**Cable combination lock for luggage**

**Who and why**
- Travellers who want to hold two zipper pulls of a suitcase together without carrying a key.
- Baggage inspectors must be able to open it without cutting it or learning the code.

**Use**
- Three-digit code on dials, changed by the owner with only a pen, and only when the right code is set.
- Shuts with one push of the cable end, whatever the dials show.
- Opening takes one finger at 15 N or less; a dial turns with 4 N or less at its rim.

**Must fit**
- The free end passes a zipper pull's eye of 4 mm.
- Closed loop: at least 35 mm high and 12 mm wide inside.
- Provisional inspection key: flat, 1 mm thick, with four bits 2.4 mm apart, the first 3.2 mm inside the lock's face. Bit heights over the key's back are 2.4, 3.3, 2.4 and 3.3 mm. It opens the lock within half a turn and leaves the code alone.

**Size and mass**
- At most 38 mm wide, 16 mm thick and 92 mm high with the loop.
- At most 70 g.

**Strength, while locked**
- 250 N pull on the loop.
- 1 m drop on a hard floor, any way up, without springing open.
- At a wrong code, 80 N on the opening control or 25 N on the code-changing control neither opens nor resets it.
- A blade forced round in the keyway with 0.3 N·m does not open it.

**Environment**
- Rain, damp baggage halls and rubbing against other bags, without rust stains on the case.

**Business**
- 300,000 a year.
- Factory cost at most €1.80, packed.
- Processes and suppliers are open.

**Design reasoning**

**Keeping the pull away from the code**

A 250 N pull on the loop is 125 N at each cable end. That is a large force for small code parts, so I first ask whether they need to carry it.

One layout runs a toothed shank straight through the dials. With three dials at 6.6 mm pitch, its first and last teeth are 13.2 mm apart. The owner then threads a long stiff rod through a 4 mm eye, the pull hangs on the code parts, and the inspector needs a separate release. I choose a short cable tip held by its own latch. The code only decides whether a button may reach that latch. The tip can therefore snap in at any dial setting.

The body has two columns. On the left, from the base up, stand the key plug, its crank, the latch and the tip's socket. On the right stand the dials, with the fixed cable end above them. The ends are 18.5 mm apart, which leaves 14.8 mm between their 3.7 mm shanks. The body is 31 x 39.5 x 10 mm. Its thickness follows from the 7.2 mm plug: a 7.4 mm seat leaves 1.3 mm of metal on each face, or 1.0 mm under the border groove.

The dials are 14 mm across and stand 2 mm out of both faces. At 12 mm the thumb would get only 1 mm; at 16 mm they would use up the whole thickness allowance.

**A latch that ignores knocks**

A 1 m fall ends at √(2 × 9.81 × 1) = 4.4 m/s. A sliding bolt of about 0.9 g then carries ½ × 0.0009 × 4.4² = 8.7 mJ. A 4 N spring over the 0.75 mm of engagement absorbs only 3 mJ, so the bolt could jump open. A stiffer spring would land on the user's finger.

So the latch swings, with its centre of mass less than 1 mm from the pivot. A straight blow then has almost no lever. I estimate that it takes about 9 m/s in the worst direction to throw it open, which a drop test must confirm.

The hook reaches 0.75 mm over the tip's shoulder. The pivot sits to the right of the contact, so a pull draws the hook shut. Low on its shank the bending moment is 125 N × 1.47 mm plus 19 N of side push from the neck × 3.5 mm, or 250 N·mm. On a section of 1.7 x 1.5 mm that gives 350 MPa, and tension adds 50. Soft C45 would be near yield at 400 MPa, so the latch is blanked from C45 strip and hardened to 45 HRC, where it yields above 1,000 MPa.

The pivot is cast on the front shell. Taken as a cantilever it sees 125 N × 0.85 mm ÷ 1.36 mm³ = 78 MPa. That rules out plain moulded nylon shells and suits zinc, which yields above 200 MPa. The back shell also bears the pivot's end.

**Three sleeves and one shaft**

Each dial turns a sleeve with an inner web and one gap in it. A shaft through all three has a lug 0.3 mm above each web. The button's 45° ramp pushes the shaft down. At the right code the lugs enter the gaps and the button makes its full 2 mm. At a wrong code it stops within 0.5 mm, plays included, while the latch's arm is 0.7 mm away. At full stroke the latch has turned 10° and its point clears the tip's head by about 0.4 mm.

The shaft spring has a rate of about 0.6 N/mm. Squeezed 4.3 mm it gives 2.6 N, and 3.8 N with the button in. The latch spring adds at most 4.5 N × 2.6 ÷ 6.8 = 1.7 N at the button, so the effort is no more than 5.5 N before friction. I estimate 9 to 11 N with greased works.

To change the code, a pen lifts a pin in the base by 1.8 mm. The sleeves' teeth mesh 1.3 mm deep, so they leave the dials by 0.5 mm, or 0.25 mm if a dial floats up. The lugs now stand in the gaps and keep the sleeves from turning. At a wrong code a web meets its lug instead. Pointed teeth and flared slots let the spring mesh them again.

One stamped leaf of 0.2 mm stainless strip has a finger for each dial. Three separate detents would mean more pieces to place, which the cost aim discourages.

**The inspector's way in**

Four wafers, one for each bit of the key, stand 0.8 mm out of the plug into a channel of the shells. They slide across the lock's width, so they take nothing from its thickness. The key draws them flush. A quarter turn of the plug then moves a crank pin 1.1 mm sideways against the latch's toe, and neither button nor dials are involved.

**Making 300,000 for the money**

Shells, dials, sleeves, shaft, button, reset pin and plug are zinc die castings. Hot-chamber casting gives the seats, ramps and teeth without machining. The shells part in the middle plane, with every seat half round or open to it. An envelope of 31 x 39.5 x 10 mm full of zinc would weigh about 80 g, so pockets core the shells down to 1.1 mm walls, or 0.8 mm under the border groove.

Four posts on the front shell are peened behind the back shell. Screws would be four more parts to buy, and a thief could undo them.

The cable ends are cold-headed from bolt steel. The tip's neck is turned, and both ends are plated and swaged onto bare rope. Wafers and badge are blanked brass. The rope is bought: 7 x 7, 2 mm, in a 2.6 mm PVC jacket. The springs are coiled stainless wire. Shells and dials are painted; button, reset pin, plug, latch and cable ends are nickel plated.

**Putting it together**

1. Swage both ends onto the cable.
2. Load the plug with springs and wafers, and hold them with a loading key.
3. Thread spring, sleeves, dials and reset pin onto the shaft.
4. Lay the front shell face down. Squeeze the stack in, then add the leaf and the plug.
5. Add the latch with its spring, the button and the cable ends.
6. Grease the works, fit the back shell and try the action. Draw the loading key, peen the posts and glue in the badge.

**Check against the brief**

- Size: met, at 34 mm wide, under 14.5 mm thick with the dials' play, and 82.5 mm high, against 38, 16 and 92 mm.
- Mass: estimated at 60 g; to be weighed.
- Loop: met, 40.4 mm high and 14.8 mm wide between its ends, where 35 and 12 mm are asked.
- 4 mm eye: met, the tip is 3.7 mm.
- Shutting at any code: met by the layout, since latch and button are separate.
- Three-digit code: not complete. Each dial has ten lands, but the digits are not in the model yet and must be added.
- Code change with a pen: to be tested. The pin has no catch, so the pen must hold it up while the dials turn.
- One finger to open: missed. There is no ejector, because the latch's pivot takes its place, so the other hand pulls the tip out. Before release, either the body is made taller, to fit a sprung ejector between pivot and tip, or the buyer agrees to the second hand.
- 15 N to open and 4 N at the dial: to be tested. I estimate up to 11 N and 2.9 N greased. Dry, about 20 N and 4.4 N would miss, and the sleeves might not drop home after a code change. The grease is part of the design.
- 250 N pull: to be tested. The latch and pivot pass by the sums above; the swages need pulling.
- 1 m drop: to be tested.
- 80 N and 25 N at a wrong code: to be tested. With a dial one digit off, a lug lands on its web with only about 0.5 mm², some 160 MPa at 80 N.
- 0.3 N·m in the keyway: to be tested. One wafer alone would see about 35 MPa in shear, but the slotted plug needs a trial.
- Inspection key: a quarter turn meets the half turn. The fit waits for the final key drawing.
- Rain, rubbing and rust: to be tested. There are no seals; paint, plating and jacket do the work.
- Cost: not costed. Pieces, assembly and packing have still to be priced against the €1.80. Cast-in seats, peened posts, one leaf for three dials and a single hardened piece serve it.

I accept some limits. The detent rubs on painted rims. The zinc ramps and the cable ends are not hardened.

One more point stays open: the jacket only butts against the cable ends, so rain can reach the steel rope and rust it. Those joints need a seal, or the rope must be stainless, before the lock is released.

design.py (build123d, millimetres) builds the pieces and their assembly, and ends with product, the parts list, where each made piece names the folder of its shop programs. Its other words: bodies: what moves as one, the first standing still; joins: how the copies of a body hold; joints: a tree, each at 0 in the pose drawn; after: joints that move first; holds_by: the pair that keeps a setting, or hand, or load; flexible: thin and springy; stops: copies that meet at the end of a range; followers: pushed along until they touch; springs: their two ends; order: each copy with the way it comes from, and how far; show: about six seconds of the product at work; set: formed after fitting; comes_out: pulls right out; slings: cloth or cord fast to two bodies; bends: pressed aside as the other moves; yearly: how many are made in a year; spec: the ratings, loads, sizes and flows of such a product; turn: leaves its place by turning.

FILE: design.py
"""Three-dial cable luggage lock with a side button, a reset pin and a key override."""
from functools import cache
from math import cos, radians, tan

from build123d import *


# Castings
DRAFT = 1.5
PLAY = 0.1  # a side, on all that slides or turns
FIT = 2 * PLAY
CAST_R, FLOOR_R = 0.5, 0.3  # corners of cast outlines, and of their floors
SPARE = 0.3  # margin where the tolerances of several pieces add up

# Strokes
BUTTON_STROKE, RESET_STROKE = 2, 1.8  # the shaft goes as far as the button
IDLE = 0.7  # the button's way to the latch; under a wrong code it stops after SPARE + FIT

# Body: x from the round edge, y from the parting, z from the base
WIDTH, HEIGHT = 31, 39.5
THICK = 10
SPINE_R, CORNER_R, EDGE_R = 4.8, 4, 1.5
WALL, RIB = 1.1, 1
INSIDE = THICK - 2 * WALL
GROOVE_X, GROOVE_INSET, GROOVE_BEND = 25.7, 4, 2.3
GROOVE_R, GROOVE_DEPTH = 0.6, 0.3
MARK_X, MARK_D, MARK_DEPTH = 19.4, 2.2, 0.5
POSTS = [(12.6, GROOVE_INSET), (28.1, GROOVE_INSET), (28.1, 25.8), (14.7, 30.9)]
POST_D, POST_HEAD_D, POST_HEAD_H, POST_SINK = 2.2, 3, 0.8, 1

# Badge: a plain enamelled plate in a raised rim
BADGE_AT = (11.2, 29.5)
BADGE_W, BADGE_H, BADGE_FLAT, BADGE_T = 10.2, 6.2, 3.4, 0.5
RIM_W, RIM_H, RIM_DRAFT = 0.65, 0.3, 20

# Dials
DIAL_X, DIAL_Z, DIAL_PITCH = 22.6, 8.5, 6.6
DIAL_D, DIAL_H, DIAL_EDGE = 14, 3.6, 0.2
DIGITS, NOTCH_R, NOTCH_DEPTH = 10, 1, 0.4
TICK_R = 0.2  # marks the zero
RECESS_D, RECESS_W, RECESS_DEPTH = 10, 1.5, 1.6  # cores the underside out
WINDOW_W, WINDOW_H = 11.3, 4.1  # at the parting; the draft narrows them toward the face
STEP = 360 / DIGITS
DIALS = [DIAL_Z + i * DIAL_PITCH for i in range(3)]
CODE = [2 * STEP, -3 * STEP, 4 * STEP]  # the turn of each dial that opens the lock

# Sleeves, with z from the middle of their dial
SLEEVE_D, SLEEVE_BORE, SLEEVE_TOP, WEB_T, GAP_W = 6.2, 4.6, 2.8, 1.5, 1.8
FLANGE_D, FLANGE_T, ROOT_R, SLEEVE_DRAFT = 7.4, 0.8, 0.25, 1
TEETH, TOOTH_W, TOOTH_MESH = 5, 0.85, 1.3
SLOT_L, SLOT_W = 1, 1.2  # the teeth have more play than the dial's bore, so the bore alone bears the detent's push
TOOTH_TIP, SLOT_FLARE, TOOTH_ANGLE = 0.2, 0.25, 35  # pointed teeth find the flared slots from 9 degrees off; the lug allows 6
GATE_FLAT = 0.3  # keeps the gate's stub inside the flange's circle
STACK_FOOT, STACK_TOP = DIALS[0] + SLEEVE_TOP - DIAL_PITCH, DIALS[-1] + SLEEVE_TOP

# Code shaft and reset pin
SHAFT_D, SHAFT_FOOT = 2.4, 4.2
LUG_W, LUG_H, LUG_REACH = 1.4, 2, 2
HEAD_Z, HEAD_L, HEAD_W, HEAD_T = 29.2, 5.6, 6, 1.1
RAMP_X, RAMP_H, RAMP_W = -1.4, 2.9, 3.2  # 45 degrees, down to the right from RAMP_X
RESET_D, RESET_EDGE, RESET_SUNK, RESET_SEAT, PEN_D = 3.6, 0.4, 0.2, 1.4, 1.6
COLLAR_D, COLLAR_T = 7.2, 1  # of the reset pin; it stops the pin both ways
PILOT_L = 2.2  # of the reset pin, in the lowest sleeve; it keeps the stack in line until that is laid in
RAMP_Z = HEAD_Z + HEAD_T

# Button
BUTTON_Z, BUTTON_H, BUTTON_PROUD = 31.5, 7.3, 3
BUTTON_R, BUTTON_EDGE = 1, 0.6
BUTTON_L, BUTTON_T, HOOK_TOP = 5.3, 4.4, 37.4
BUTTON_X, BUTTON_TOP = WIDTH + BUTTON_PROUD - BUTTON_L, BUTTON_Z + BUTTON_H / 2

# Cable and its ends; the tip passes a zipper pull's eye of 4 mm
END_SPAN, END_TOP, END_D, CRIMP_AF = 18.5, 45.2, 3.7, 3.3
TIP_CRIMP, ANCHOR_CRIMP = 5, 6  # lengths of the six flats
TIP_TURN, ANCHOR_TURN = -10, 30  # how the flats stand
CABLE_D = 2.6  # the strands' twist lies under the smooth jacket
LOOP = [(10.4, 52.5), (12.5, 66.5), (9, 77)]  # half width and height of the centre line
LOOP_TOP, TIP_OUT = 81.2, 9  # the loop's crown; how far the tip is drawn out to clear the body
CUP_D, SWAGED_D = 2.2, 1.8  # the hole that takes the bare 2 mm rope, and hole and rope once swaged
SHOULDER_Z, NECK_D, NECK_L, NECK_CONE = 35.4, 2.2, 1.2, 1.1
BARB_L, CONE_L, CONE_D, MOUTH_SINK = 0.6, 1.4, 1.7, 0.3
ANCHOR_Z, ANCHOR_D, ANCHOR_T, HEADED_R = 36.4, 5.2, 1.2, 0.3
TIP_X, ANCHOR_X = (WIDTH - END_SPAN) / 2, (WIDTH + END_SPAN) / 2
CATCH_Z = SHOULDER_Z + SPARE + FIT  # with the tip pushed home, the latch has room to snap in above it
TIP_FOOT = SHOULDER_Z - BARB_L - CONE_L

# Key plug, under the tip, and its wafers
PLUG_D, PLUG_FACE_D, PLUG_SUNK, PLUG_TOP = 7.2, 5.6, 0.2, 13.2
PLUG_NECK_D, PLUG_STEM_D, STOP_W, STOP_H, KEY_TURN = 5, 4, 1.4, 1.5, 90
CRANK_Z, CRANK_D, CRANK_H, CRANK_THROW = 22, 3, 2.4, 1.1
DISC_D, DISC_T = 6, 1.4  # the journal under the crank
KEYWAY_W, KEYWAY_BACK, KEYWAY_TOP = 1.2, 1.3, 12.2
WAFER_L, WAFER_W, WAFER_T, WAFER_R = PLUG_D, 3, 0.8, 0.1
WAFER_CUTS = {"A": 1.1, "B": 2}  # from the plug's axis to the edge that the key lifts
WAFER_BITE = 0.8  # off centre at rest, toward the locking channel
WAFER_OVER = WAFER_CUTS["B"] - WAFER_CUTS["A"] + SPARE  # the other way, so that the key's crests pass
TAB_X, TAB_W, TAB_REACH, WAFER_FLOOR, POCKET_MOUTH = 0.8, 1, 2.5, -1.6, 1.1
WAFERS = [3.2 + i * 2.4 for i in range(4)]

# Latch: a hook on a pivot under the tip's socket, hung near its centre of mass so that a knock does not swing it
LATCH_T, LATCH_R, HUB_R, PIVOT_D, PIVOT_END = 1.5, 0.7, 3.1, 2.4, 2.6
PIVOT_X, PIVOT_Z = 5.8, TIP_FOOT - WALL - FIT - HUB_R  # on the side of the catch where a pull draws the hook shut
LATCH_SHUT, LATCH_OPEN, LATCH_STOP = -1, 10, 11.5  # degrees from where it lies on the tip's neck
# Its hook, counterweight, toe, spring seat and arm, measured from the pivot
POINT_X, POINT_Z, POINT_H, POINT_R = TIP_X - NECK_D / 2 - PIVOT_X, CATCH_Z - PIVOT_Z, 0.4, 0.1
THROAT_X, THROAT_R, LEAD_IN = TIP_X - END_D / 2 - SPARE - PIVOT_X, 0.2, 0.9
SHANK_X, WEIGHT_X, WEIGHT_Z, WEIGHT_W = -3, -4.2, -6, 1.7
TOE_X, TOE_Z, FORK_Z = TIP_X + CRANK_D / 2 + PLAY - PIVOT_X, -6.7, CRANK_Z + CRANK_H + SPARE + FIT - PIVOT_Z
SEAT_X, SEAT_Z, SPIGOT_W, SPIGOT_L = 4, -2.6, 1.4, 1.2
ARM_X, ARM_Z, ARM_W, ARM_LEAN, ELBOW_X, ELBOW_Z = 6.8, 7.6, 1.6, 1.1, 4.3, 1.9
HOOK_X, HOOK_BACK = PIVOT_X + ARM_X + IDLE, DIAL_X - HEAD_L / 2  # the ends of the button's hook

# Coil springs: outer diameter, wire, active coils, free and fitted length
SHAFT_SPRING = (5.4, 0.4, 3, 9, HEAD_Z - STACK_TOP)
LATCH_SPRING = (3, 0.35, 6, 9.4, 6)
WAFER_SPRING = (1.1, 0.1, 7, 3.8, TAB_X + WAFER_BITE - WAFER_FLOOR)
LATCH_SPRING_X, LATCH_SPRING_Z = PIVOT_X + SEAT_X, PIVOT_Z + SEAT_Z
WAFER_SPRING_Y = (WAFER_W + WAFER_SPRING[0] + PLAY) / 2

# Detent leaf: a hairpin with three fingers, about the dials' axis
LEAF_T, LEAF_R, LEAF_FINGER, LEAF_SPINE = 0.2, 0.8, 3.4, 5.5
LEAF_L = 2 * DIAL_PITCH + LEAF_FINGER
LEAF_NOTCH, LEAF_PRESS, NOSE_FLANK = 4.5 * STEP, 0.7, 45  # the notch that it lies in, its preload, the slope of its nose
LEAF_LEGS = [(7.4, -90), (2.3, 0), (4.6, 82),  # length and heading, from spine to nose
             (1.9, LEAF_NOTCH - 90 - NOSE_FLANK), (1.5, LEAF_NOTCH - 90 + NOSE_FLANK)]
NOSE_R = DIAL_D / 2 - NOTCH_DEPTH - LEAF_PRESS + LEAF_R + LEAF_T - (LEAF_R + LEAF_T / 2) / cos(radians(NOSE_FLANK))
LEGS = [Vector(length, 0).rotate(Axis.Z, heading) for length, heading in LEAF_LEGS]
LEAF_START = Vector(NOSE_R, 0).rotate(Axis.Z, LEAF_NOTCH) - sum(LEGS[:-1], Vector())
LEAF_WALL, LEAF_FOOT = DIAL_X + LEAF_START.X - LEAF_T / 2 - PLAY, DIAL_Z - WINDOW_H / 2

UP = (Align.CENTER, Align.CENTER, Align.MIN)
DOWN = (Align.CENTER, Align.CENTER, Align.MAX)
SLOPE = tan(radians(DRAFT))


def drafted(corners, width, rounded=True):
    """An outline in x and z, drawn out to both sides of the parting with draft."""
    with BuildPart() as solid:
        with BuildSketch(Plane.XZ) as outline:
            Polygon(*corners, align=None)
            if rounded:
                fillet(outline.vertices(), CAST_R)
        extrude(amount=width / 2, dir=(0, -1, 0))
        draft(solid.faces().sort_by(Axis.Y)[1:-1], Plane.XZ, DRAFT)
        if rounded:
            fillet(solid.edges().group_by(Axis.Y)[0], FLOOR_R)
        mirror(about=Plane.XZ)
    return solid.part


def block(x0, x1, z0, z1, width, rounded=True):
    return drafted([(x0, z0), (x1, z0), (x1, z1), (x0, z1)], width, rounded)


def barrel(x, d, z0, z1):
    """An upright cylinder on the parting, with draft on its ends."""
    with BuildPart() as solid:
        with Locations((x, 0, z0)):
            Cylinder(d / 2, z1 - z0, align=UP)
        add(block(x - d, x + d, z0, z1, d + 1, rounded=False), mode=Mode.INTERSECT)
    return solid.part


def contour(*corners):
    """A flat outline; a third number rounds that corner."""
    with BuildSketch() as outline:
        Polygon(*[corner[:2] for corner in corners], align=None)
        for x, y, *radius in corners:
            if radius:
                fillet(outline.vertices().sort_by_distance((x, y, 0))[0], radius[0])
    return outline.sketch


def revolved(*corners):
    """A half section in radius and z, turned about z."""
    with BuildPart() as solid:
        with BuildSketch(Plane.XZ):
            add(contour(*corners))
        revolve(axis=Axis.Z)
    return solid.part


def round_nose(x, width):
    """A tall prism that runs to the right from a round end at x."""
    with BuildPart() as solid:
        with BuildSketch(), Locations((x + WIDTH / 2, 0)):
            SlotOverall(WIDTH, width)
        extrude(amount=HEIGHT, both=True)
    return solid.part


def badge_outline(grow=0):
    with BuildSketch() as outline:
        half = [(BADGE_W / 2, 0), (BADGE_FLAT / 2, BADGE_H / 2), (-BADGE_FLAT / 2, BADGE_H / 2)]
        Polygon(*half, *[(-x, -y) for x, y in half], align=None)
        fillet(outline.vertices(), CAST_R)
        if grow:
            offset(amount=grow)
    return outline.sketch


@cache
def half_body():
    """The outside of a shell: round spine, blended edges, border groove and the round mark in the top face."""
    with BuildPart() as body:
        with BuildSketch(Plane.XZ) as outline:
            Rectangle(WIDTH, HEIGHT, align=Align.MIN)
            fillet(outline.vertices().group_by(Axis.X)[-1], CORNER_R)
        extrude(amount=THICK / 2)
        draft(body.faces().sort_by(Axis.Y)[1:-1], Plane.XZ, DRAFT)
        fillet(body.edges().group_by(Axis.Y)[0].sort_by(Axis.X)[0], SPINE_R)
        fillet(body.edges().group_by(Axis.Y)[0].sort_by(Axis.X)[-1], EDGE_R)
        out = GROOVE_R - GROOVE_DEPTH
        run = [(-out, 1), (-out, -THICK / 2 - out), (GROOVE_X, -THICK / 2 - out)]
        with BuildLine() as path:
            FilletPolyline(*[(x, y, GROOVE_INSET) for x, y in run], *[(x, y, HEIGHT - GROOVE_INSET) for x, y in run[::-1]],
                           radius=[SPINE_R + out, GROOVE_BEND, GROOVE_BEND, SPINE_R + out])
        with BuildSketch(Plane.XZ.offset(-1)), Locations((-out, GROOVE_INSET)):
            Circle(GROOVE_R)
        sweep(path=path.wire(), mode=Mode.SUBTRACT)
        add(barrel(MARK_X, MARK_D, HEIGHT - MARK_DEPTH, HEIGHT + 1), mode=Mode.SUBTRACT)
    return body.part


def corings():
    """Pockets down to the wall, which keep the shells light and even."""
    with BuildPart() as pockets:
        # Round the plug's stem, up to the rib that bears its crank
        right = LEAF_WALL - RIB
        add(block(0, right, PLUG_TOP + STOP_H, CRANK_Z - DISC_T + PLAY, INSIDE))
        # Round the latch, its spring and the button's hook; the tip's socket and the pivot's boss stand in it
        low, shelf, seat = CRANK_Z - PLAY, DIALS[-1] + WINDOW_H / 2 + RIB, LATCH_SPRING_X + LATCH_SPRING[-1] - SPIGOT_L
        post, over = POSTS[-1][0] - POST_D, LATCH_SPRING_Z + LATCH_SPRING[0] / 2 + 2 * SPARE
        ledge, top, back = RAMP_Z + RAMP_H + FIT, HOOK_TOP + SPARE + PLAY, HOOK_BACK - WALL - FIT
        socket, boss = END_D / 2 + PLAY + WALL, PIVOT_Z - PIVOT_D
        add(drafted([(0, low), (right, low), (right, shelf), (seat, shelf), (seat, over), (post, over), (post, ledge),
                     (post + 2 * POST_D, ledge), (post + 2 * POST_D, over - RIB), (back, over - RIB), (back, top),
                     (TIP_X + socket, top), (TIP_X + socket, PIVOT_Z + HUB_R), (PIVOT_X + PIVOT_D, boss),
                     (TIP_X - socket, boss), (TIP_X - socket, SHOULDER_Z - RIB), (0, SHOULDER_Z - RIB)], INSIDE))
        add(round_nose(WALL + FIT, INSIDE + FIT), mode=Mode.INTERSECT)
        # Round the reset pin, and on both sides of the dials; the left one holds the detent leaf
        left, right, rib = POSTS[0][0] + POST_D, DIAL_X + COLLAR_D / 2 + SPARE, FLANGE_D / 2 + RIB
        seat, stop = RESET_SEAT - PLAY, RESET_SEAT + COLLAR_T + RESET_STROKE + PLAY / 2
        add(drafted([(left, seat), (right, seat), (right, stop), (DIAL_X - rib, stop),
                     (DIAL_X - rib, LEAF_FOOT - RIB), (left, LEAF_FOOT - RIB)], INSIDE))
        for x0, x1 in ((LEAF_WALL, DIAL_X - rib), (DIAL_X + rib, WIDTH - RIB)):
            add(block(x0, x1, LEAF_FOOT, DIALS[-1] + WINDOW_H / 2, INSIDE))
        # Beside the button
        left, pad, right = DIAL_X - HEAD_L / 2 + SPARE, BUTTON_X - BUTTON_STROKE + SPARE, WIDTH - WALL - FIT
        low, high = BUTTON_TOP - BUTTON_H + SPARE, BUTTON_TOP - SPARE
        add(drafted([(left, RAMP_Z + RIB), (pad, RAMP_Z + RIB), (pad, low), (right, low), (right, high), (left, high)], INSIDE))
    return pockets.part


@cache
def rooms():
    """The seats and tracks that the two shells form between them."""
    with BuildPart() as room:
        # The latch's slot; its roof rises toward the tip's socket, so that the barb finds no ledge
        left, right, low = WALL + PLAY, LATCH_SPRING_X + RIB, PIVOT_Z + FORK_Z
        throat, roof = PIVOT_X + THROAT_X + SPARE / 2, CATCH_Z + POINT_H + LEAD_IN + SPARE
        add(drafted([(left, low), (right, low), (right, TIP_FOOT - WALL), (throat, TIP_FOOT - WALL), (throat, TIP_FOOT),
                     (TIP_X, TIP_FOOT), (TIP_X, HEIGHT + 1), (throat - CAST_R, roof), (left, roof)], LATCH_T + FIT))
        with Locations(Plane.YZ.offset(LATCH_SPRING_X) * Pos(0, LATCH_SPRING_Z)):
            Cylinder(LATCH_SPRING[0] / 2 + PLAY, LATCH_SPRING[-1], align=UP)
        # Cable ends; the tip's socket guides it all the way, and has a countersunk mouth
        add(barrel(TIP_X, END_D + FIT, TIP_FOOT, HEIGHT + 1))
        with Locations((TIP_X, 0, HEIGHT - MOUTH_SINK - PLAY)):
            Cone(END_D / 2, END_D / 2 + 1, 1, align=UP)
        add(barrel(ANCHOR_X, END_D + FIT, ANCHOR_Z, HEIGHT + 1))
        add(barrel(ANCHOR_X, ANCHOR_D + FIT, ANCHOR_Z - SPARE, ANCHOR_Z + ANCHOR_T + PLAY))
        # Button's pad and arm
        add(block(BUTTON_X - BUTTON_STROKE, WIDTH + 1, BUTTON_TOP - BUTTON_H - PLAY, BUTTON_TOP + PLAY, BUTTON_T + FIT))
        left, ledge, top = HOOK_BACK - PLAY, RAMP_Z + RAMP_H + FIT, HOOK_TOP + SPARE + PLAY
        add(drafted([(HOOK_X, ledge), (left - RIB, ledge), (left, ledge - RIB), (left, HEAD_Z - RIB), (DIAL_X, HEAD_Z - RIB),
                     (DIAL_X, RAMP_Z - FIT), (BUTTON_X, RAMP_Z - FIT), (BUTTON_X, BUTTON_TOP), (HOOK_BACK, BUTTON_TOP),
                     (HOOK_BACK, top), (HOOK_X, top)], RAMP_W + FIT))
        # Shaft's head and spring, sleeves and reset pin
        add(block(left, left + HEAD_L + FIT, STACK_TOP, RAMP_Z + PLAY, HEAD_W + FIT))
        add(barrel(DIAL_X, FLANGE_D + FIT, DIALS[0], STACK_TOP + RESET_STROKE + SPARE))
        add(barrel(DIAL_X, SLEEVE_D + FIT, RESET_SEAT + 1, DIALS[0]))
        add(barrel(DIAL_X, RESET_D + FIT, -1, STACK_FOOT))
        # Dials and their windows
        for z in DIALS:
            z0, z1 = z - WINDOW_H / 2, z + WINDOW_H / 2
            add(barrel(DIAL_X, DIAL_D + 2 * SPARE, z0, z1))
            add(block(DIAL_X - WINDOW_W / 2, DIAL_X + WINDOW_W / 2, z0, z1, THICK + 2, rounded=False))
        # Key plug, the two channels for its wafers, and a quarter turn of room for its stop
        add(barrel(TIP_X, PLUG_FACE_D + FIT, -1, PLUG_TOP))
        add(barrel(TIP_X, PLUG_D + FIT, WALL - PLAY, PLUG_TOP + FIT))
        add(barrel(TIP_X, PLUG_NECK_D + FIT, PLUG_TOP, CRANK_Z))
        add(barrel(TIP_X, DISC_D + FIT, CRANK_Z - 2 * DISC_T, CRANK_Z + 1))
        add(block(TIP_X - WAFER_L / 2 - WAFER_OVER, TIP_X + WAFER_L / 2 + WAFER_BITE,
                  WAFERS[0] - WAFER_T, WAFERS[-1] + WAFER_T, WAFER_W + FIT))
        with BuildSketch(Plane.XY.offset(PLUG_TOP)), Locations((TIP_X, 0)):
            Circle(PLUG_D / 2 + PLAY)
            with Locations((STOP_W / 2, -STOP_W / 2)):
                Rectangle(PLUG_D, PLUG_D, align=(Align.MAX, Align.MIN), mode=Mode.INTERSECT)
        extrude(amount=2 * STOP_H)
        add(corings())
    return room.part


def front_outside():
    """The front, with the raised rim that takes the badge."""
    with BuildPart() as body:
        add(half_body())
        with BuildSketch(Plane.XZ.offset(THICK / 2)), Locations(BADGE_AT):
            add(badge_outline(RIM_W))
        extrude(amount=RIM_H, taper=RIM_DRAFT)
        with BuildSketch(Plane.XZ.offset(THICK / 2 + RIM_H)), Locations(BADGE_AT):
            add(badge_outline(PLAY))
        extrude(amount=-BADGE_T, mode=Mode.SUBTRACT)
    return body.part


def back_outside():
    """The back, with counterbores for the posts' heads."""
    with BuildPart() as body:
        add(mirror(half_body(), Plane.XZ, mode=Mode.PRIVATE))
        with BuildSketch(Plane.XZ.offset(-THICK / 2)), Locations(*POSTS):
            Circle(POST_HEAD_D / 2 + PLAY)
        extrude(amount=POST_SINK, taper=DRAFT, mode=Mode.SUBTRACT)
    return body.part


def make_front_shell(peened=True):
    grip = THICK / 2 - POST_SINK
    tip_d = POST_D - 2 * grip * SLOPE
    head_d = POST_HEAD_D if peened else tip_d
    with BuildPart() as shell:
        add(front_outside())
        add(rooms(), mode=Mode.SUBTRACT)
        # Posts, peened into the back shell's counterbores
        with Locations(*[Location((x, 0, z), (-90, 0, 0)) for x, z in POSTS]):
            Cone(POST_D / 2, tip_d / 2, grip, align=UP)
            with Locations((0, 0, grip)):
                Cylinder(head_d / 2, POST_HEAD_H * (POST_HEAD_D / head_d) ** 2, align=UP)
        # The latch's pivot
        with BuildSketch(Plane.XZ.offset(LATCH_T / 2 + PLAY)), Locations((PIVOT_X, PIVOT_Z)):
            Circle(PIVOT_D / 2)
        extrude(amount=PIVOT_END + LATCH_T / 2 + PLAY, dir=(0, 1, 0), taper=DRAFT / 2)
    return shell.part


def make_back_shell():
    with BuildPart() as shell:
        add(back_outside())
        add(rooms(), mode=Mode.SUBTRACT)
        with Locations(*[Location((x, 0, z), (-90, 0, 0)) for x, z in POSTS]):
            Cone((POST_D + FIT) / 2, (POST_D + FIT - THICK * SLOPE) / 2, THICK / 2, align=UP, mode=Mode.SUBTRACT)
        # The hole that bears the end of the latch's pivot
        with BuildSketch(Plane.XZ), Locations((PIVOT_X, PIVOT_Z)):
            Circle((PIVOT_D + PLAY) / 2)
        extrude(amount=PIVOT_END + SPARE, dir=(0, 1, 0), taper=DRAFT / 2, mode=Mode.SUBTRACT)
    return shell.part


def make_badge():
    with BuildPart() as badge:
        extrude(badge_outline(), BADGE_T)
    return badge.part

def make_dial():
    """Ten lands for the digits, with a notch between each two for the detent."""
    r, top, bore = DIAL_D / 2, DIAL_H / 2, SLEEVE_D / 2 + PLAY
    lean = DIAL_H * SLOPE
    with BuildPart() as dial:
        add(revolved((bore, -top), (r - lean - DIAL_EDGE, -top), (r - lean, DIAL_EDGE - top),
                     (r, top - DIAL_EDGE), (r - DIAL_EDGE, top), (bore + lean, top)))
        with PolarLocations(r + NOTCH_R - NOTCH_DEPTH, DIGITS, STEP / 2):
            Cone(NOTCH_R + lean, NOTCH_R, DIAL_H, mode=Mode.SUBTRACT)
        with Locations((r, 0)):
            Cone(TICK_R + lean, TICK_R, DIAL_H, mode=Mode.SUBTRACT)
        with BuildSketch(Plane.XY.offset(-top)):
            Circle(RECESS_D / 2 + RECESS_W / 2)
            Circle(RECESS_D / 2 - RECESS_W / 2, mode=Mode.SUBTRACT)
        extrude(amount=RECESS_DEPTH, taper=2 * DRAFT, mode=Mode.SUBTRACT)
        # Ten slots for the sleeve's teeth, flared at the top
        flare = SLOT_FLARE / tan(radians(TOOTH_ANGLE))
        with BuildSketch(Plane.XY.offset(top - flare)) as slots, PolarLocations(FLANGE_D / 2 + PLAY, DIGITS):
            Rectangle(SLOT_L, SLOT_W, align=(Align.MAX, Align.CENTER))
        extrude(amount=flare - TOOTH_MESH - SPARE, mode=Mode.SUBTRACT)
        extrude(slots.sketch, flare, taper=-TOOTH_ANGLE, mode=Mode.SUBTRACT)
    return dial.part


def tooth():
    """One of the pointed teeth under a sleeve's flange."""
    tip, point = DIAL_H / 2 - TOOTH_MESH, (TOOTH_W - TOOTH_TIP) / 2 / tan(radians(TOOTH_ANGLE))
    half = [(TOOTH_TIP / 2, tip), (TOOTH_W / 2, tip + point), (TOOTH_W / 2, SLEEVE_TOP - FLANGE_T)]
    with BuildPart() as solid:
        with BuildSketch(Plane.YZ.offset(SLEEVE_D / 2 - SPARE)):
            Polygon(*half, *[(-y, z) for y, z in half[::-1]], align=None)
        extrude(amount=(FLANGE_D - SLEEVE_D - FIT) / 2 + SPARE)
    return solid.part


def make_sleeve():
    """Origin in the middle of its dial; the gap lies toward +x."""
    foot, under, web = SLEEVE_TOP - DIAL_PITCH, SLEEVE_TOP - FLANGE_T, SLEEVE_TOP - WEB_T
    r, bore, hole = SLEEVE_D / 2, SLEEVE_BORE / 2, SHAFT_D / 2 + PLAY
    lean = (web - foot) * tan(radians(SLEEVE_DRAFT))
    with BuildPart() as sleeve:
        add(revolved((bore + lean, foot), (r - lean / 2, foot), (r, under, ROOT_R), (FLANGE_D / 2, under),
                     (FLANGE_D / 2, SLEEVE_TOP), (hole, SLEEVE_TOP), (hole, web), (bore, web, ROOT_R)))
        with PolarLocations(0, TEETH):
            add(tooth())
        split(bisect_by=Plane.YZ.offset(GATE_FLAT - FLANGE_D / 2))
        # The gap that lets the shaft's lug through
        with BuildSketch(Plane.XY.offset(SLEEVE_TOP)):
            Rectangle(r, GAP_W, align=(Align.MIN, Align.CENTER))
            Circle(bore, mode=Mode.INTERSECT)
        extrude(amount=-2 * WEB_T, mode=Mode.SUBTRACT)
    return sleeve.part


def make_shaft():
    """Origin at the foot of the ramp."""
    with BuildPart() as shaft:
        add(block(-HEAD_L / 2, HEAD_L / 2, -HEAD_T, 0, HEAD_W))
        add(drafted([(-HEAD_L / 2, -HEAD_T), (RAMP_X + RAMP_H + HEAD_T, -HEAD_T), (RAMP_X, RAMP_H), (-HEAD_L / 2, RAMP_H)], RAMP_W))
        with Locations((0, 0, -HEAD_T / 2)):
            Cylinder(SHAFT_D / 2, RAMP_Z - HEAD_T / 2 - SHAFT_FOOT, align=DOWN)
        chamfer(shaft.edges().sort_by(Axis.Z)[0], CAST_R)
        # One lug just above each sleeve's web
        with BuildSketch(*[Plane.XY.offset(z + SLEEVE_TOP + SPARE - RAMP_Z) for z in DIALS]):
            Rectangle(SLEEVE_BORE, LUG_W, align=(Align.MIN, Align.CENTER))
            Circle(LUG_REACH, mode=Mode.INTERSECT)
        extrude(amount=LUG_H)
    return shaft.part


def make_reset_pin():
    """Origin under the collar. The chamfer leads the stem back into its hole."""
    foot, top = RESET_SUNK - RESET_SEAT, STACK_FOOT - RESET_SEAT
    floor = SHAFT_FOOT - BUTTON_STROKE - SPARE - RESET_SEAT
    r, stem, bore, pilot = SLEEVE_D / 2, RESET_D / 2, SHAFT_D / 2 + FIT, SLEEVE_BORE / 2 - PLAY / 2
    with BuildPart() as pin:
        add(revolved((0, foot + PEN_D / 3), (PEN_D / 2, foot), (stem - RESET_EDGE, foot), (stem, foot + RESET_EDGE), (stem, 0),
                     (COLLAR_D / 2, 0), (COLLAR_D / 2, COLLAR_T), (r, COLLAR_T), (r - top * SLOPE, top),
                     (pilot, top), (pilot - PILOT_L * SLOPE, top + PILOT_L),
                     (bore + (top + PILOT_L) * SLOPE, top + PILOT_L), (bore, floor), (0, floor)))
    return pin.part


def make_button():
    """Origin in the middle of the inner face of its pad."""
    top, low, rise = BUTTON_H / 2, RAMP_Z + PLAY - BUTTON_Z, RAMP_H + FIT
    end, back, hook = HOOK_X - BUTTON_X, HOOK_BACK - BUTTON_X, HOOK_TOP - BUTTON_Z
    ramp = DIAL_X + RAMP_X + RAMP_H - PLAY - BUTTON_X
    with BuildPart() as button:
        with BuildSketch(Plane.XZ):
            RectangleRounded(BUTTON_L, BUTTON_H, BUTTON_R, align=(Align.MIN, Align.CENTER))
        extrude(amount=BUTTON_T / 2)
        draft(button.faces().sort_by(Axis.Y)[1:-1], Plane.XZ, DRAFT)
        fillet(button.edges().group_by(Axis.Y)[0], BUTTON_EDGE)
        mirror(about=Plane.XZ)
        # The arm, with the ramp under it and the hook at its end
        add(drafted([(BUTTON_L / 2, low), (BUTTON_L / 2, top - PLAY), (back, top - PLAY), (back, hook),
                     (end, hook), (end, low + rise), (ramp - rise, low + rise), (ramp, low)], RAMP_W))
    return button.part


def make_latch():
    """Flat, with its origin on the pivot. The button pushes its arm, the key's crank its toe, and the spring on the spigot shuts it."""
    crest = POINT_Z + POINT_H + LEAD_IN
    upper, lower, end = SEAT_Z + SPIGOT_W / 2, SEAT_Z - SPIGOT_W / 2, SEAT_X + SPIGOT_L
    hook = [(THROAT_X, HUB_R, CAST_R), (THROAT_X, POINT_Z, THROAT_R), (POINT_X, POINT_Z, POINT_R),
            (POINT_X, POINT_Z + POINT_H, THROAT_R), (POINT_X - LEAD_IN, crest, CAST_R), (SHANK_X, crest, LATCH_R)]
    counterweight = [(WEIGHT_X, WEIGHT_Z, LATCH_R), (WEIGHT_X + WEIGHT_W, WEIGHT_Z, LATCH_R), (WEIGHT_X + WEIGHT_W, FORK_Z, CAST_R)]
    toe = [(TOE_X + SPARE, FORK_Z, CAST_R), (TOE_X, TOE_Z + 1, LATCH_R), (TOE_X, TOE_Z, LATCH_R), (SEAT_X, TOE_Z, LATCH_R)]
    spigot = [(SEAT_X, lower, THROAT_R), (end, lower, CAST_R), (end, upper, CAST_R), (SEAT_X, upper, THROAT_R)]
    arm = [(SEAT_X, upper + 1, LATCH_R), (ARM_X - ARM_LEAN, ELBOW_Z - 1, LATCH_R), (ARM_X, ARM_Z - 1, LATCH_R), (ARM_X, ARM_Z, LATCH_R),
           (ARM_X - ARM_W, ARM_Z, CAST_R), (ELBOW_X, ELBOW_Z, CAST_R), (CAST_R, HUB_R, LATCH_R)]
    with BuildPart() as latch:
        with BuildSketch():
            add(contour(*hook, *counterweight, *toe, *spigot, *arm))
            Circle((PIVOT_D + PLAY) / 2, mode=Mode.SUBTRACT)
        extrude(amount=LATCH_T / 2, both=True)
    return latch.part


def keyway():
    """Open to the side, away from the wall that backs the key."""
    with BuildPart() as slot:
        with BuildSketch(Plane.XZ.offset(KEYWAY_BACK)):
            Rectangle(KEYWAY_W, KEYWAY_TOP, align=(Align.CENTER, Align.MIN))
        extrude(amount=-PLUG_D, taper=-DRAFT)
    return slot.part


def spring_pockets():
    """One beside each wafer's slot."""
    size = WAFER_SPRING[0] + FIT
    with BuildPart() as pockets:
        with BuildSketch(Plane.XZ.offset(WAFER_FLOOR)), Locations(*[(WAFER_SPRING_Y, z) for z in WAFERS]):
            RectangleRounded(size, size, PLAY)
        extrude(amount=PLUG_D, taper=-DRAFT / 2)
        # The mouths open to the side, so that no feather edge stands
        with BuildSketch(Plane.XZ.offset(POCKET_MOUTH)), Locations(*[(WAFER_SPRING_Y + size, z) for z in WAFERS]):
            Rectangle(2 * size, WAFER_T + FIT)
        extrude(amount=PLUG_D, taper=-DRAFT / 2)
    return pockets.part


def make_plug():
    """Origin on its axis at the lock's base; the wafers slide along y."""
    with BuildPart() as plug:
        add(barrel(0, PLUG_FACE_D, PLUG_SUNK, PLUG_TOP / 2))
        add(barrel(0, PLUG_D, WALL + PLAY, PLUG_TOP))
        add(barrel(0, PLUG_NECK_D, PLUG_TOP / 2, PLUG_TOP + STOP_H))
        add(barrel(0, PLUG_STEM_D, PLUG_TOP, CRANK_Z))
        add(barrel(0, DISC_D, CRANK_Z - DISC_T, CRANK_Z))
        # The crank pin that swings the latch by its toe, and the stop lug
        with Locations((-CRANK_THROW, 0, CRANK_Z - 1)):
            Cylinder(CRANK_D / 2, CRANK_H + 1, align=UP)
        with BuildSketch(Plane.XY.offset(PLUG_TOP - 1)):
            Rectangle(PLUG_D, STOP_W, align=(Align.MIN, Align.CENTER))
            Circle(PLUG_D / 2, mode=Mode.INTERSECT)
        extrude(amount=STOP_H + 1)
        # Wafer slots, drafted to both sides
        for side in (1, -1):
            with BuildSketch(Plane.XZ), Locations(*[(0, z) for z in WAFERS]):
                Rectangle(WAFER_W + FIT, WAFER_T + FIT)
            extrude(amount=side * PLUG_D, taper=-DRAFT / 2, mode=Mode.SUBTRACT)
        add([keyway(), spring_pockets()], mode=Mode.SUBTRACT)
    return plug.part


def make_wafer(cut):
    """Origin on the plug's axis when the wafer lies flush."""
    with BuildPart() as wafer:
        with BuildSketch() as outline:
            Rectangle(PLUG_D + 1, WAFER_W)
            with Locations((TAB_X, 0)):
                Rectangle(TAB_W, TAB_REACH, align=Align.MIN)
            Circle(WAFER_L / 2, mode=Mode.INTERSECT)
            with Locations((-cut, 0)):
                Rectangle(cut + KEYWAY_BACK + WAFER_OVER, KEYWAY_W + PLAY, align=(Align.MIN, Align.CENTER), mode=Mode.SUBTRACT)
            fillet(outline.vertices(), WAFER_R)
        extrude(amount=WAFER_T / 2, both=True)
    return wafer.part


def make_leaf():
    """Origin on the dials' axis, at the middle dial."""
    with BuildPart() as leaf:
        with BuildLine() as path:
            FilletPolyline(*[sum(LEGS[:i], LEAF_START) for i in range(len(LEGS) + 1)], radius=LEAF_R + LEAF_T / 2)
        with BuildSketch(Plane.XZ.offset(-LEAF_START.Y)), Locations(*[(LEAF_START.X, z - DIALS[1]) for z in DIALS]):
            Rectangle(LEAF_T, LEAF_FINGER)
        sweep(path=path.wire())
        with Locations(LEAF_START):
            Box(LEAF_T, LEAF_SPINE, LEAF_L, align=(Align.CENTER, Align.MAX, Align.CENTER))
    return leaf.part


def cable_end(section, length, swaged):
    """A headed blank with a hole for the rope; swaging presses six flats on it and shuts the hole."""
    with BuildPart() as end:
        add(revolved(*section, (END_D / 2, 0, HEADED_R), (0, 0)))
        Cylinder((SWAGED_D if swaged else CUP_D) / 2, length, align=DOWN, mode=Mode.SUBTRACT)
        if swaged:
            with BuildSketch():
                Circle(END_D)
                RegularPolygon(CRIMP_AF / 2, 6, major_radius=False, mode=Mode.SUBTRACT)
            extrude(amount=-length, mode=Mode.SUBTRACT)
    return end.part


def make_tip(swaged=True):
    """Origin at the mouth. The point, square shoulder and neck that the latch works on, and the cone above them."""
    r, catch, foot = END_D / 2, SHOULDER_Z - END_TOP, TIP_FOOT - END_TOP
    return cable_end([(0, foot), (CONE_D / 2, foot, HEADED_R), (r, catch - BARB_L), (r, catch), (NECK_D / 2, catch),
                      (NECK_D / 2, catch + NECK_L), (r, catch + NECK_L + NECK_CONE)], TIP_CRIMP, swaged)


def make_anchor(swaged=True):
    """Origin at the mouth. The head that keeps it in."""
    foot, top = ANCHOR_Z - END_TOP, ANCHOR_Z + ANCHOR_T - END_TOP
    return cable_end([(0, foot), (ANCHOR_D / 2, foot, HEADED_R), (ANCHOR_D / 2, top, HEADED_R), (END_D / 2, top, FIT)], ANCHOR_CRIMP, swaged)


def make_cable():
    """Jacketed rope, stripped at both ends; origin midway between the mouths of its ends."""
    right = [(END_SPAN / 2, 0, 0), *[(x, 0, z - END_TOP) for x, z in LOOP]]
    with BuildPart() as cable:
        with BuildLine():
            Spline(*right, (0, 0, LOOP_TOP - END_TOP), *[(-x, y, z) for x, y, z in right[::-1]], tangents=[(0, 0, 1), (0, 0, -1)])
        with BuildSketch(), Locations(right[0]):
            Circle(CABLE_D / 2)
        sweep()
        for x, length in ((-END_SPAN / 2, TIP_CRIMP), (END_SPAN / 2, ANCHOR_CRIMP)):
            with Locations((x, 0)):
                Cylinder(SWAGED_D / 2, length, align=DOWN)
    return cable.part


def make_spring(outer, wire, coils, free, fitted):
    with BuildPart() as spring:
        with BuildSketch():
            Circle(outer / 2)
            Circle(outer / 2 - wire, mode=Mode.SUBTRACT)
        extrude(amount=fitted)
    return spring.part


if __name__ == "__main__":
    dial, sleeve, wafer_spring = make_dial(), make_sleeve(), make_spring(*WAFER_SPRING)
    wafer_a, wafer_b = make_wafer(WAFER_CUTS["A"]), make_wafer(WAFER_CUTS["B"])
    assembly = Compound(children=[
        Location((0, 0, 0)) * make_front_shell(),  # Front shell-1
        Location((0, 0, 0)) * make_back_shell(),  # Back shell-1
        Location((BADGE_AT[0], BADGE_T - RIM_H - THICK / 2, BADGE_AT[1]), (90, 0, 0)) * make_badge(),  # Badge-1
        *[Location((DIAL_X, 0, z)) * dial for z in DIALS],  # Dial
        *[Location((DIAL_X, 0, z), (0, 0, -turn)) * sleeve for z, turn in zip(DIALS, CODE)],  # Sleeve
        Location((DIAL_X, 0, RAMP_Z)) * make_shaft(),  # Code shaft-1
        Location((DIAL_X, 0, STACK_TOP)) * make_spring(*SHAFT_SPRING),  # Shaft spring-1
        Location((DIAL_X, 0, RESET_SEAT)) * make_reset_pin(),  # Reset pin-1
        Location((DIAL_X, 0, DIALS[1])) * make_leaf(),  # Detent leaf-1
        Location((BUTTON_X, 0, BUTTON_Z)) * make_button(),  # Button-1
        Location((PIVOT_X, 0, PIVOT_Z), (90, 0, 0)) * make_latch(),  # Latch-1
        Location((LATCH_SPRING_X, 0, LATCH_SPRING_Z), (0, 90, 0)) * make_spring(*LATCH_SPRING),  # Latch spring-1
        Location((TIP_X, 0, 0), (0, 0, 90)) * make_plug(),  # Key plug-1
        *[Location((TIP_X + WAFER_BITE, 0, z)) * wafer_a for z in WAFERS[::2]],  # Wafer A
        *[Location((TIP_X + WAFER_BITE, 0, z)) * wafer_b for z in WAFERS[1::2]],  # Wafer B
        *[Location((TIP_X + WAFER_FLOOR, WAFER_SPRING_Y, z), (0, 90, 0)) * wafer_spring for z in WAFERS],  # Wafer spring
        Location((TIP_X, 0, END_TOP), (0, 0, TIP_TURN)) * make_tip(),  # Cable tip-1
        Location((ANCHOR_X, 0, END_TOP), (0, 0, ANCHOR_TURN)) * make_anchor(),  # Cable anchor-1
        Location((WIDTH / 2, 0, END_TOP)) * make_cable(),  # Cable-1
    ])


OPEN = {f"dial {i}": turn for i, turn in enumerate(CODE, 1)}
X, Z = [1, 0, 0], [0, 0, 1]
BACK = {"from": [0, 1, 0], "travel": 15}
WAFER_NAMES = ["Wafer A-1", "Wafer B-1", "Wafer A-2", "Wafer B-2"]

product = {
    "name": "Three-dial cable luggage lock",
    "yearly": 300000,
    "pieces": {
        # Zinc is die-casting alloy no. 5, and the springs are of hard-drawn wire
        "Front shell": {"folder": "front_shell", "material": "zinc", "finish": "black paint", "set": True},
        "Back shell": {"folder": "back_shell", "material": "zinc", "finish": "black paint"},
        "Badge": {"folder": "badge", "material": "brass C260", "finish": "#c8283c paint"},
        "Dial": {"folder": "dial", "material": "zinc", "finish": "black paint"},
        "Sleeve": {"folder": "sleeve", "material": "zinc", "finish": "zinc"},
        "Code shaft": {"folder": "code_shaft", "material": "zinc", "finish": "zinc"},
        "Shaft spring": {"folder": "shaft_spring", "material": "stainless steel 304", "finish": "stainless steel"},
        "Reset pin": {"folder": "reset_pin", "material": "zinc", "finish": "nickel"},
        "Detent leaf": {"folder": "detent_leaf", "material": "stainless spring steel 301", "finish": "stainless steel", "flexible": True},
        "Button": {"folder": "button", "material": "zinc", "finish": "nickel"},
        "Latch": {"folder": "latch", "material": "steel C45", "finish": "nickel"},
        "Latch spring": {"folder": "latch_spring", "material": "stainless steel 304", "finish": "stainless steel"},
        "Key plug": {"folder": "key_plug", "material": "zinc", "finish": "nickel"},
        "Wafer A": {"folder": "wafer_a", "material": "brass C260", "finish": "brass"},
        "Wafer B": {"folder": "wafer_b", "material": "brass C260", "finish": "brass"},
        "Wafer spring": {"folder": "wafer_spring", "material": "stainless steel 304", "finish": "stainless steel"},
        "Cable tip": {"folder": "cable_tip", "material": "bolt steel 23MnB4", "finish": "nickel", "set": True},
        "Cable anchor": {"folder": "cable_anchor", "material": "bolt steel 23MnB4", "finish": "nickel", "set": True},
        "Cable": {"bought": "steel wire rope 7 x 7, 2 mm, in a 2.6 mm PVC jacket", "material": "PVC-coated wire rope",
                  "finish": "#2e2c2c plastic", "grams": 1.8},
    },
    "bodies": {
        "body": ["Front shell-1", "Back shell-1"],
        **{f"dial {i}": [f"Dial-{i}"] for i in (1, 2, 3)},
        **{f"sleeve {i}": [f"Sleeve-{i}"] for i in (1, 2, 3)},
        "shaft": ["Code shaft-1"],
        "reset": ["Reset pin-1"],
        "button": ["Button-1"],
        "latch": ["Latch-1"],
        "tip": ["Cable tip-1", "Cable-1"],
        "anchor": ["Cable anchor-1"],
        "plug": ["Key plug-1", *[f"Wafer spring-{i}" for i in (1, 2, 3, 4)]],
        **{f"wafer {i}": [name] for i, name in enumerate(WAFER_NAMES, 1)},
    },
    "joins": [
        ["Front shell-1", "Back shell-1", "stake"],
        ["Badge-1", "Front shell-1", "glue"],
        ["Cable anchor-1", "Cable-1", "crimp"],
        ["Cable tip-1", "Cable-1", "crimp"],
    ],
    "slings": [["Cable-1", "anchor", "tip"]],  # the rope is springy: it bends, and does not fold

    "joints": [
        *[{"name": f"dial {i}", "type": "hinge", "on": "body", "moves": f"dial {i}", "at": [DIAL_X, 0, z], "axis": Z,
           "holds_by": ["Detent leaf-1", f"Dial-{i}"]} for i, z in enumerate(DIALS, 1)],
        # At the top of this slide the teeth are out of mesh, and the dial turns alone to a new code
        *[{"name": f"sleeve {i}", "type": "slide", "on": f"dial {i}", "moves": f"sleeve {i}", "at": [DIAL_X, 0, z], "axis": Z,
           "range": [0, RESET_STROKE]} for i, z in enumerate(DIALS, 1)],
        {"name": "reset", "type": "slide", "on": "body", "moves": "reset", "at": [DIAL_X, 0, RESET_SEAT], "axis": Z,
         "range": [0, RESET_STROKE], "after": OPEN},
        {"name": "button", "type": "slide", "on": "body", "moves": "button", "at": [WIDTH, 0, BUTTON_Z], "axis": [-1, 0, 0],
         "range": [0, BUTTON_STROKE], "after": OPEN},
        {"name": "shaft", "type": "slide", "on": "body", "moves": "shaft", "at": [DIAL_X, 0, HEAD_Z], "axis": [0, 0, -1],
         "range": [0, BUTTON_STROKE + SPARE]},
        {"name": "latch", "type": "hinge", "on": "body", "moves": "latch", "at": [PIVOT_X, 0, PIVOT_Z], "axis": [0, -1, 0],
         "range": [LATCH_SHUT, LATCH_STOP]},
        # The shells guide the tip, and once it is out it goes wherever the cable lets it; the key frees it too
        {"name": "tip", "type": "slide", "on": "anchor", "moves": "tip", "at": [TIP_X, 0, HEIGHT], "axis": Z,
         "range": [0, TIP_OUT], "after": {**OPEN, "button": BUTTON_STROKE}, "comes_out": True, "holds_by": ["Latch-1", "Cable tip-1"]},
        {"name": "swivel", "type": "hinge", "on": "body", "moves": "anchor", "at": [ANCHOR_X, 0, HEIGHT], "axis": Z,
         "after": {**OPEN, "button": BUTTON_STROKE, "tip": TIP_OUT}},
        # The inspector's key, which is not sold with the lock, draws the wafers flush and turns the plug both ways
        {"name": "key", "type": "hinge", "on": "body", "moves": "plug", "at": [TIP_X, 0, PLUG_TOP], "axis": Z,
         "range": [0, KEY_TURN], "after": {f"wafer {i}": WAFER_BITE for i in (1, 2, 3, 4)}},
        *[{"name": f"wafer {i}", "type": "slide", "on": "plug", "moves": f"wafer {i}", "at": [TIP_X, 0, z], "axis": [-1, 0, 0],
           "range": [0, WAFER_BITE + WAFER_OVER]} for i, z in enumerate(WAFERS, 1)],
    ],
    "followers": [
        {"joint": "shaft", "between": ["Code shaft-1", "Button-1"], "toward": -1},
        {"joint": "latch", "between": ["Latch-1", "Button-1", "Key plug-1", "Cable tip-1"], "toward": -1},
        {"joint": "sleeve 1", "between": ["Sleeve-1", "Reset pin-1"], "toward": -1},
        {"joint": "sleeve 2", "between": ["Sleeve-2", "Sleeve-1"], "toward": -1},
        {"joint": "sleeve 3", "between": ["Sleeve-3", "Sleeve-2"], "toward": -1},
    ],
    "stops": [
        # Button, reset pin, latch and tip meet both shells alike
        {"joint": "button", "at": 0, "between": ["Button-1", "Front shell-1"]},
        {"joint": "button", "at": BUTTON_STROKE, "between": ["Button-1", "Front shell-1"]},
        {"joint": "reset", "at": 0, "between": ["Reset pin-1", "Front shell-1"]},
        {"joint": "reset", "at": RESET_STROKE, "between": ["Reset pin-1", "Front shell-1"]},
        {"joint": "latch", "at": LATCH_STOP, "between": ["Latch-1", "Front shell-1"]},
        {"joint": "tip", "at": 0, "between": ["Cable tip-1", "Front shell-1"]},
        {"joint": "key", "at": 0, "between": ["Key plug-1", "Back shell-1"]},
        {"joint": "key", "at": KEY_TURN, "between": ["Key plug-1", "Front shell-1"]},
    ],
    "bends": [["Detent leaf-1", f"Dial-{i}"] for i in (1, 2, 3)],
    "springs": [
        {"copy": "Shaft spring-1", "from": ["sleeve 3", [DIAL_X, 0, STACK_TOP]], "to": ["shaft", [DIAL_X, 0, HEAD_Z]]},
        {"copy": "Latch spring-1", "from": ["latch", [LATCH_SPRING_X, 0, LATCH_SPRING_Z]],
         "to": ["body", [LATCH_SPRING_X + LATCH_SPRING[-1], 0, LATCH_SPRING_Z]]},
        *[{"copy": f"Wafer spring-{i}", "from": ["plug", [TIP_X + WAFER_FLOOR, WAFER_SPRING_Y, z]],
           "to": [f"wafer {i}", [TIP_X + TAB_X + WAFER_BITE, WAFER_SPRING_Y, z]]} for i, z in enumerate(WAFERS, 1)],
    ],
    "order": [
        {"group": "stack", "steps": [
            {"put": ["Code shaft-1"]},
            {"put": ["Shaft spring-1"], "from": [0, 0, -1], "travel": 30},
            *[step for i in (3, 2, 1) for step in (
                {"put": [f"Sleeve-{i}"], "from": [0, 0, -1], "travel": 25, "turn": {"at": [DIAL_X, 0, 0], "axis": Z, "angle": CODE[i - 1]}},
                {"put": [f"Dial-{i}"], "from": [0, 0, -1], "travel": 25})],
            {"put": ["Reset pin-1"], "from": [0, 0, -1], "travel": 10}]},
        {"group": "cylinder", "steps": [
            {"put": ["Key plug-1"]},
            {"put": [f"Wafer spring-{i}" for i in (1, 2, 3, 4)], "from": X, "travel": 10},
            {"put": WAFER_NAMES, "from": X, "travel": 10}]},
        {"group": "loop", "steps": [
            {"put": ["Cable-1"]},
            {"put": ["Cable tip-1", "Cable anchor-1"], "from": [0, 0, -1], "travel": 10}]},
        {"group": "catch", "steps": [
            {"put": ["Latch-1"]},
            {"put": ["Latch spring-1"], "from": X, "travel": 10}]},
        {"put": ["Front shell-1"]},
        {"put": ["@stack"], **BACK},
        {"put": ["Detent leaf-1"], **BACK},
        {"put": ["@cylinder"], **BACK},
        {"put": ["@catch"], **BACK},
        {"put": ["Button-1"], **BACK},
        {"put": ["@loop"], **BACK},
        {"put": ["Back shell-1"], **BACK},
        {"put": ["Badge-1"], "from": [0, -1, 0], "travel": 5},
    ],
    "show": [
        *[{"move": {dial: turn}, "seconds": 0.6} for dial, turn in OPEN.items()],
        {"move": {"button": BUTTON_STROKE}, "seconds": 0.5},
        {"move": {"tip": TIP_OUT}, "seconds": 0.8},
        {"move": {"button": 0, "swivel": 60}, "seconds": 0.7},
        {"move": {"swivel": 0}, "seconds": 0.6},
        {"move": {"tip": 0}, "seconds": 0.8},
        {"move": {dial: 0 for dial in OPEN}, "seconds": 0.8},
    ],
    "spec": {
        "size": [34, 14, 82.5],
        "grams": 60,
        "work": [{"drive": "button", "by": "finger", "out": "latch", "travel": LATCH_OPEN},
                 {"drive": "key", "by": "finger", "out": "latch", "travel": LATCH_OPEN}],
        "loads": [{"on": "Cable-1", "newtons": 300, "way": Z, "at": [WIDTH / 2, 0, LOOP_TOP]},
                  {"joint": "button", "newtons": 100}, {"joint": "reset", "newtons": 30}, {"joint": "key", "newton_metres": 0.35}],
    },
}
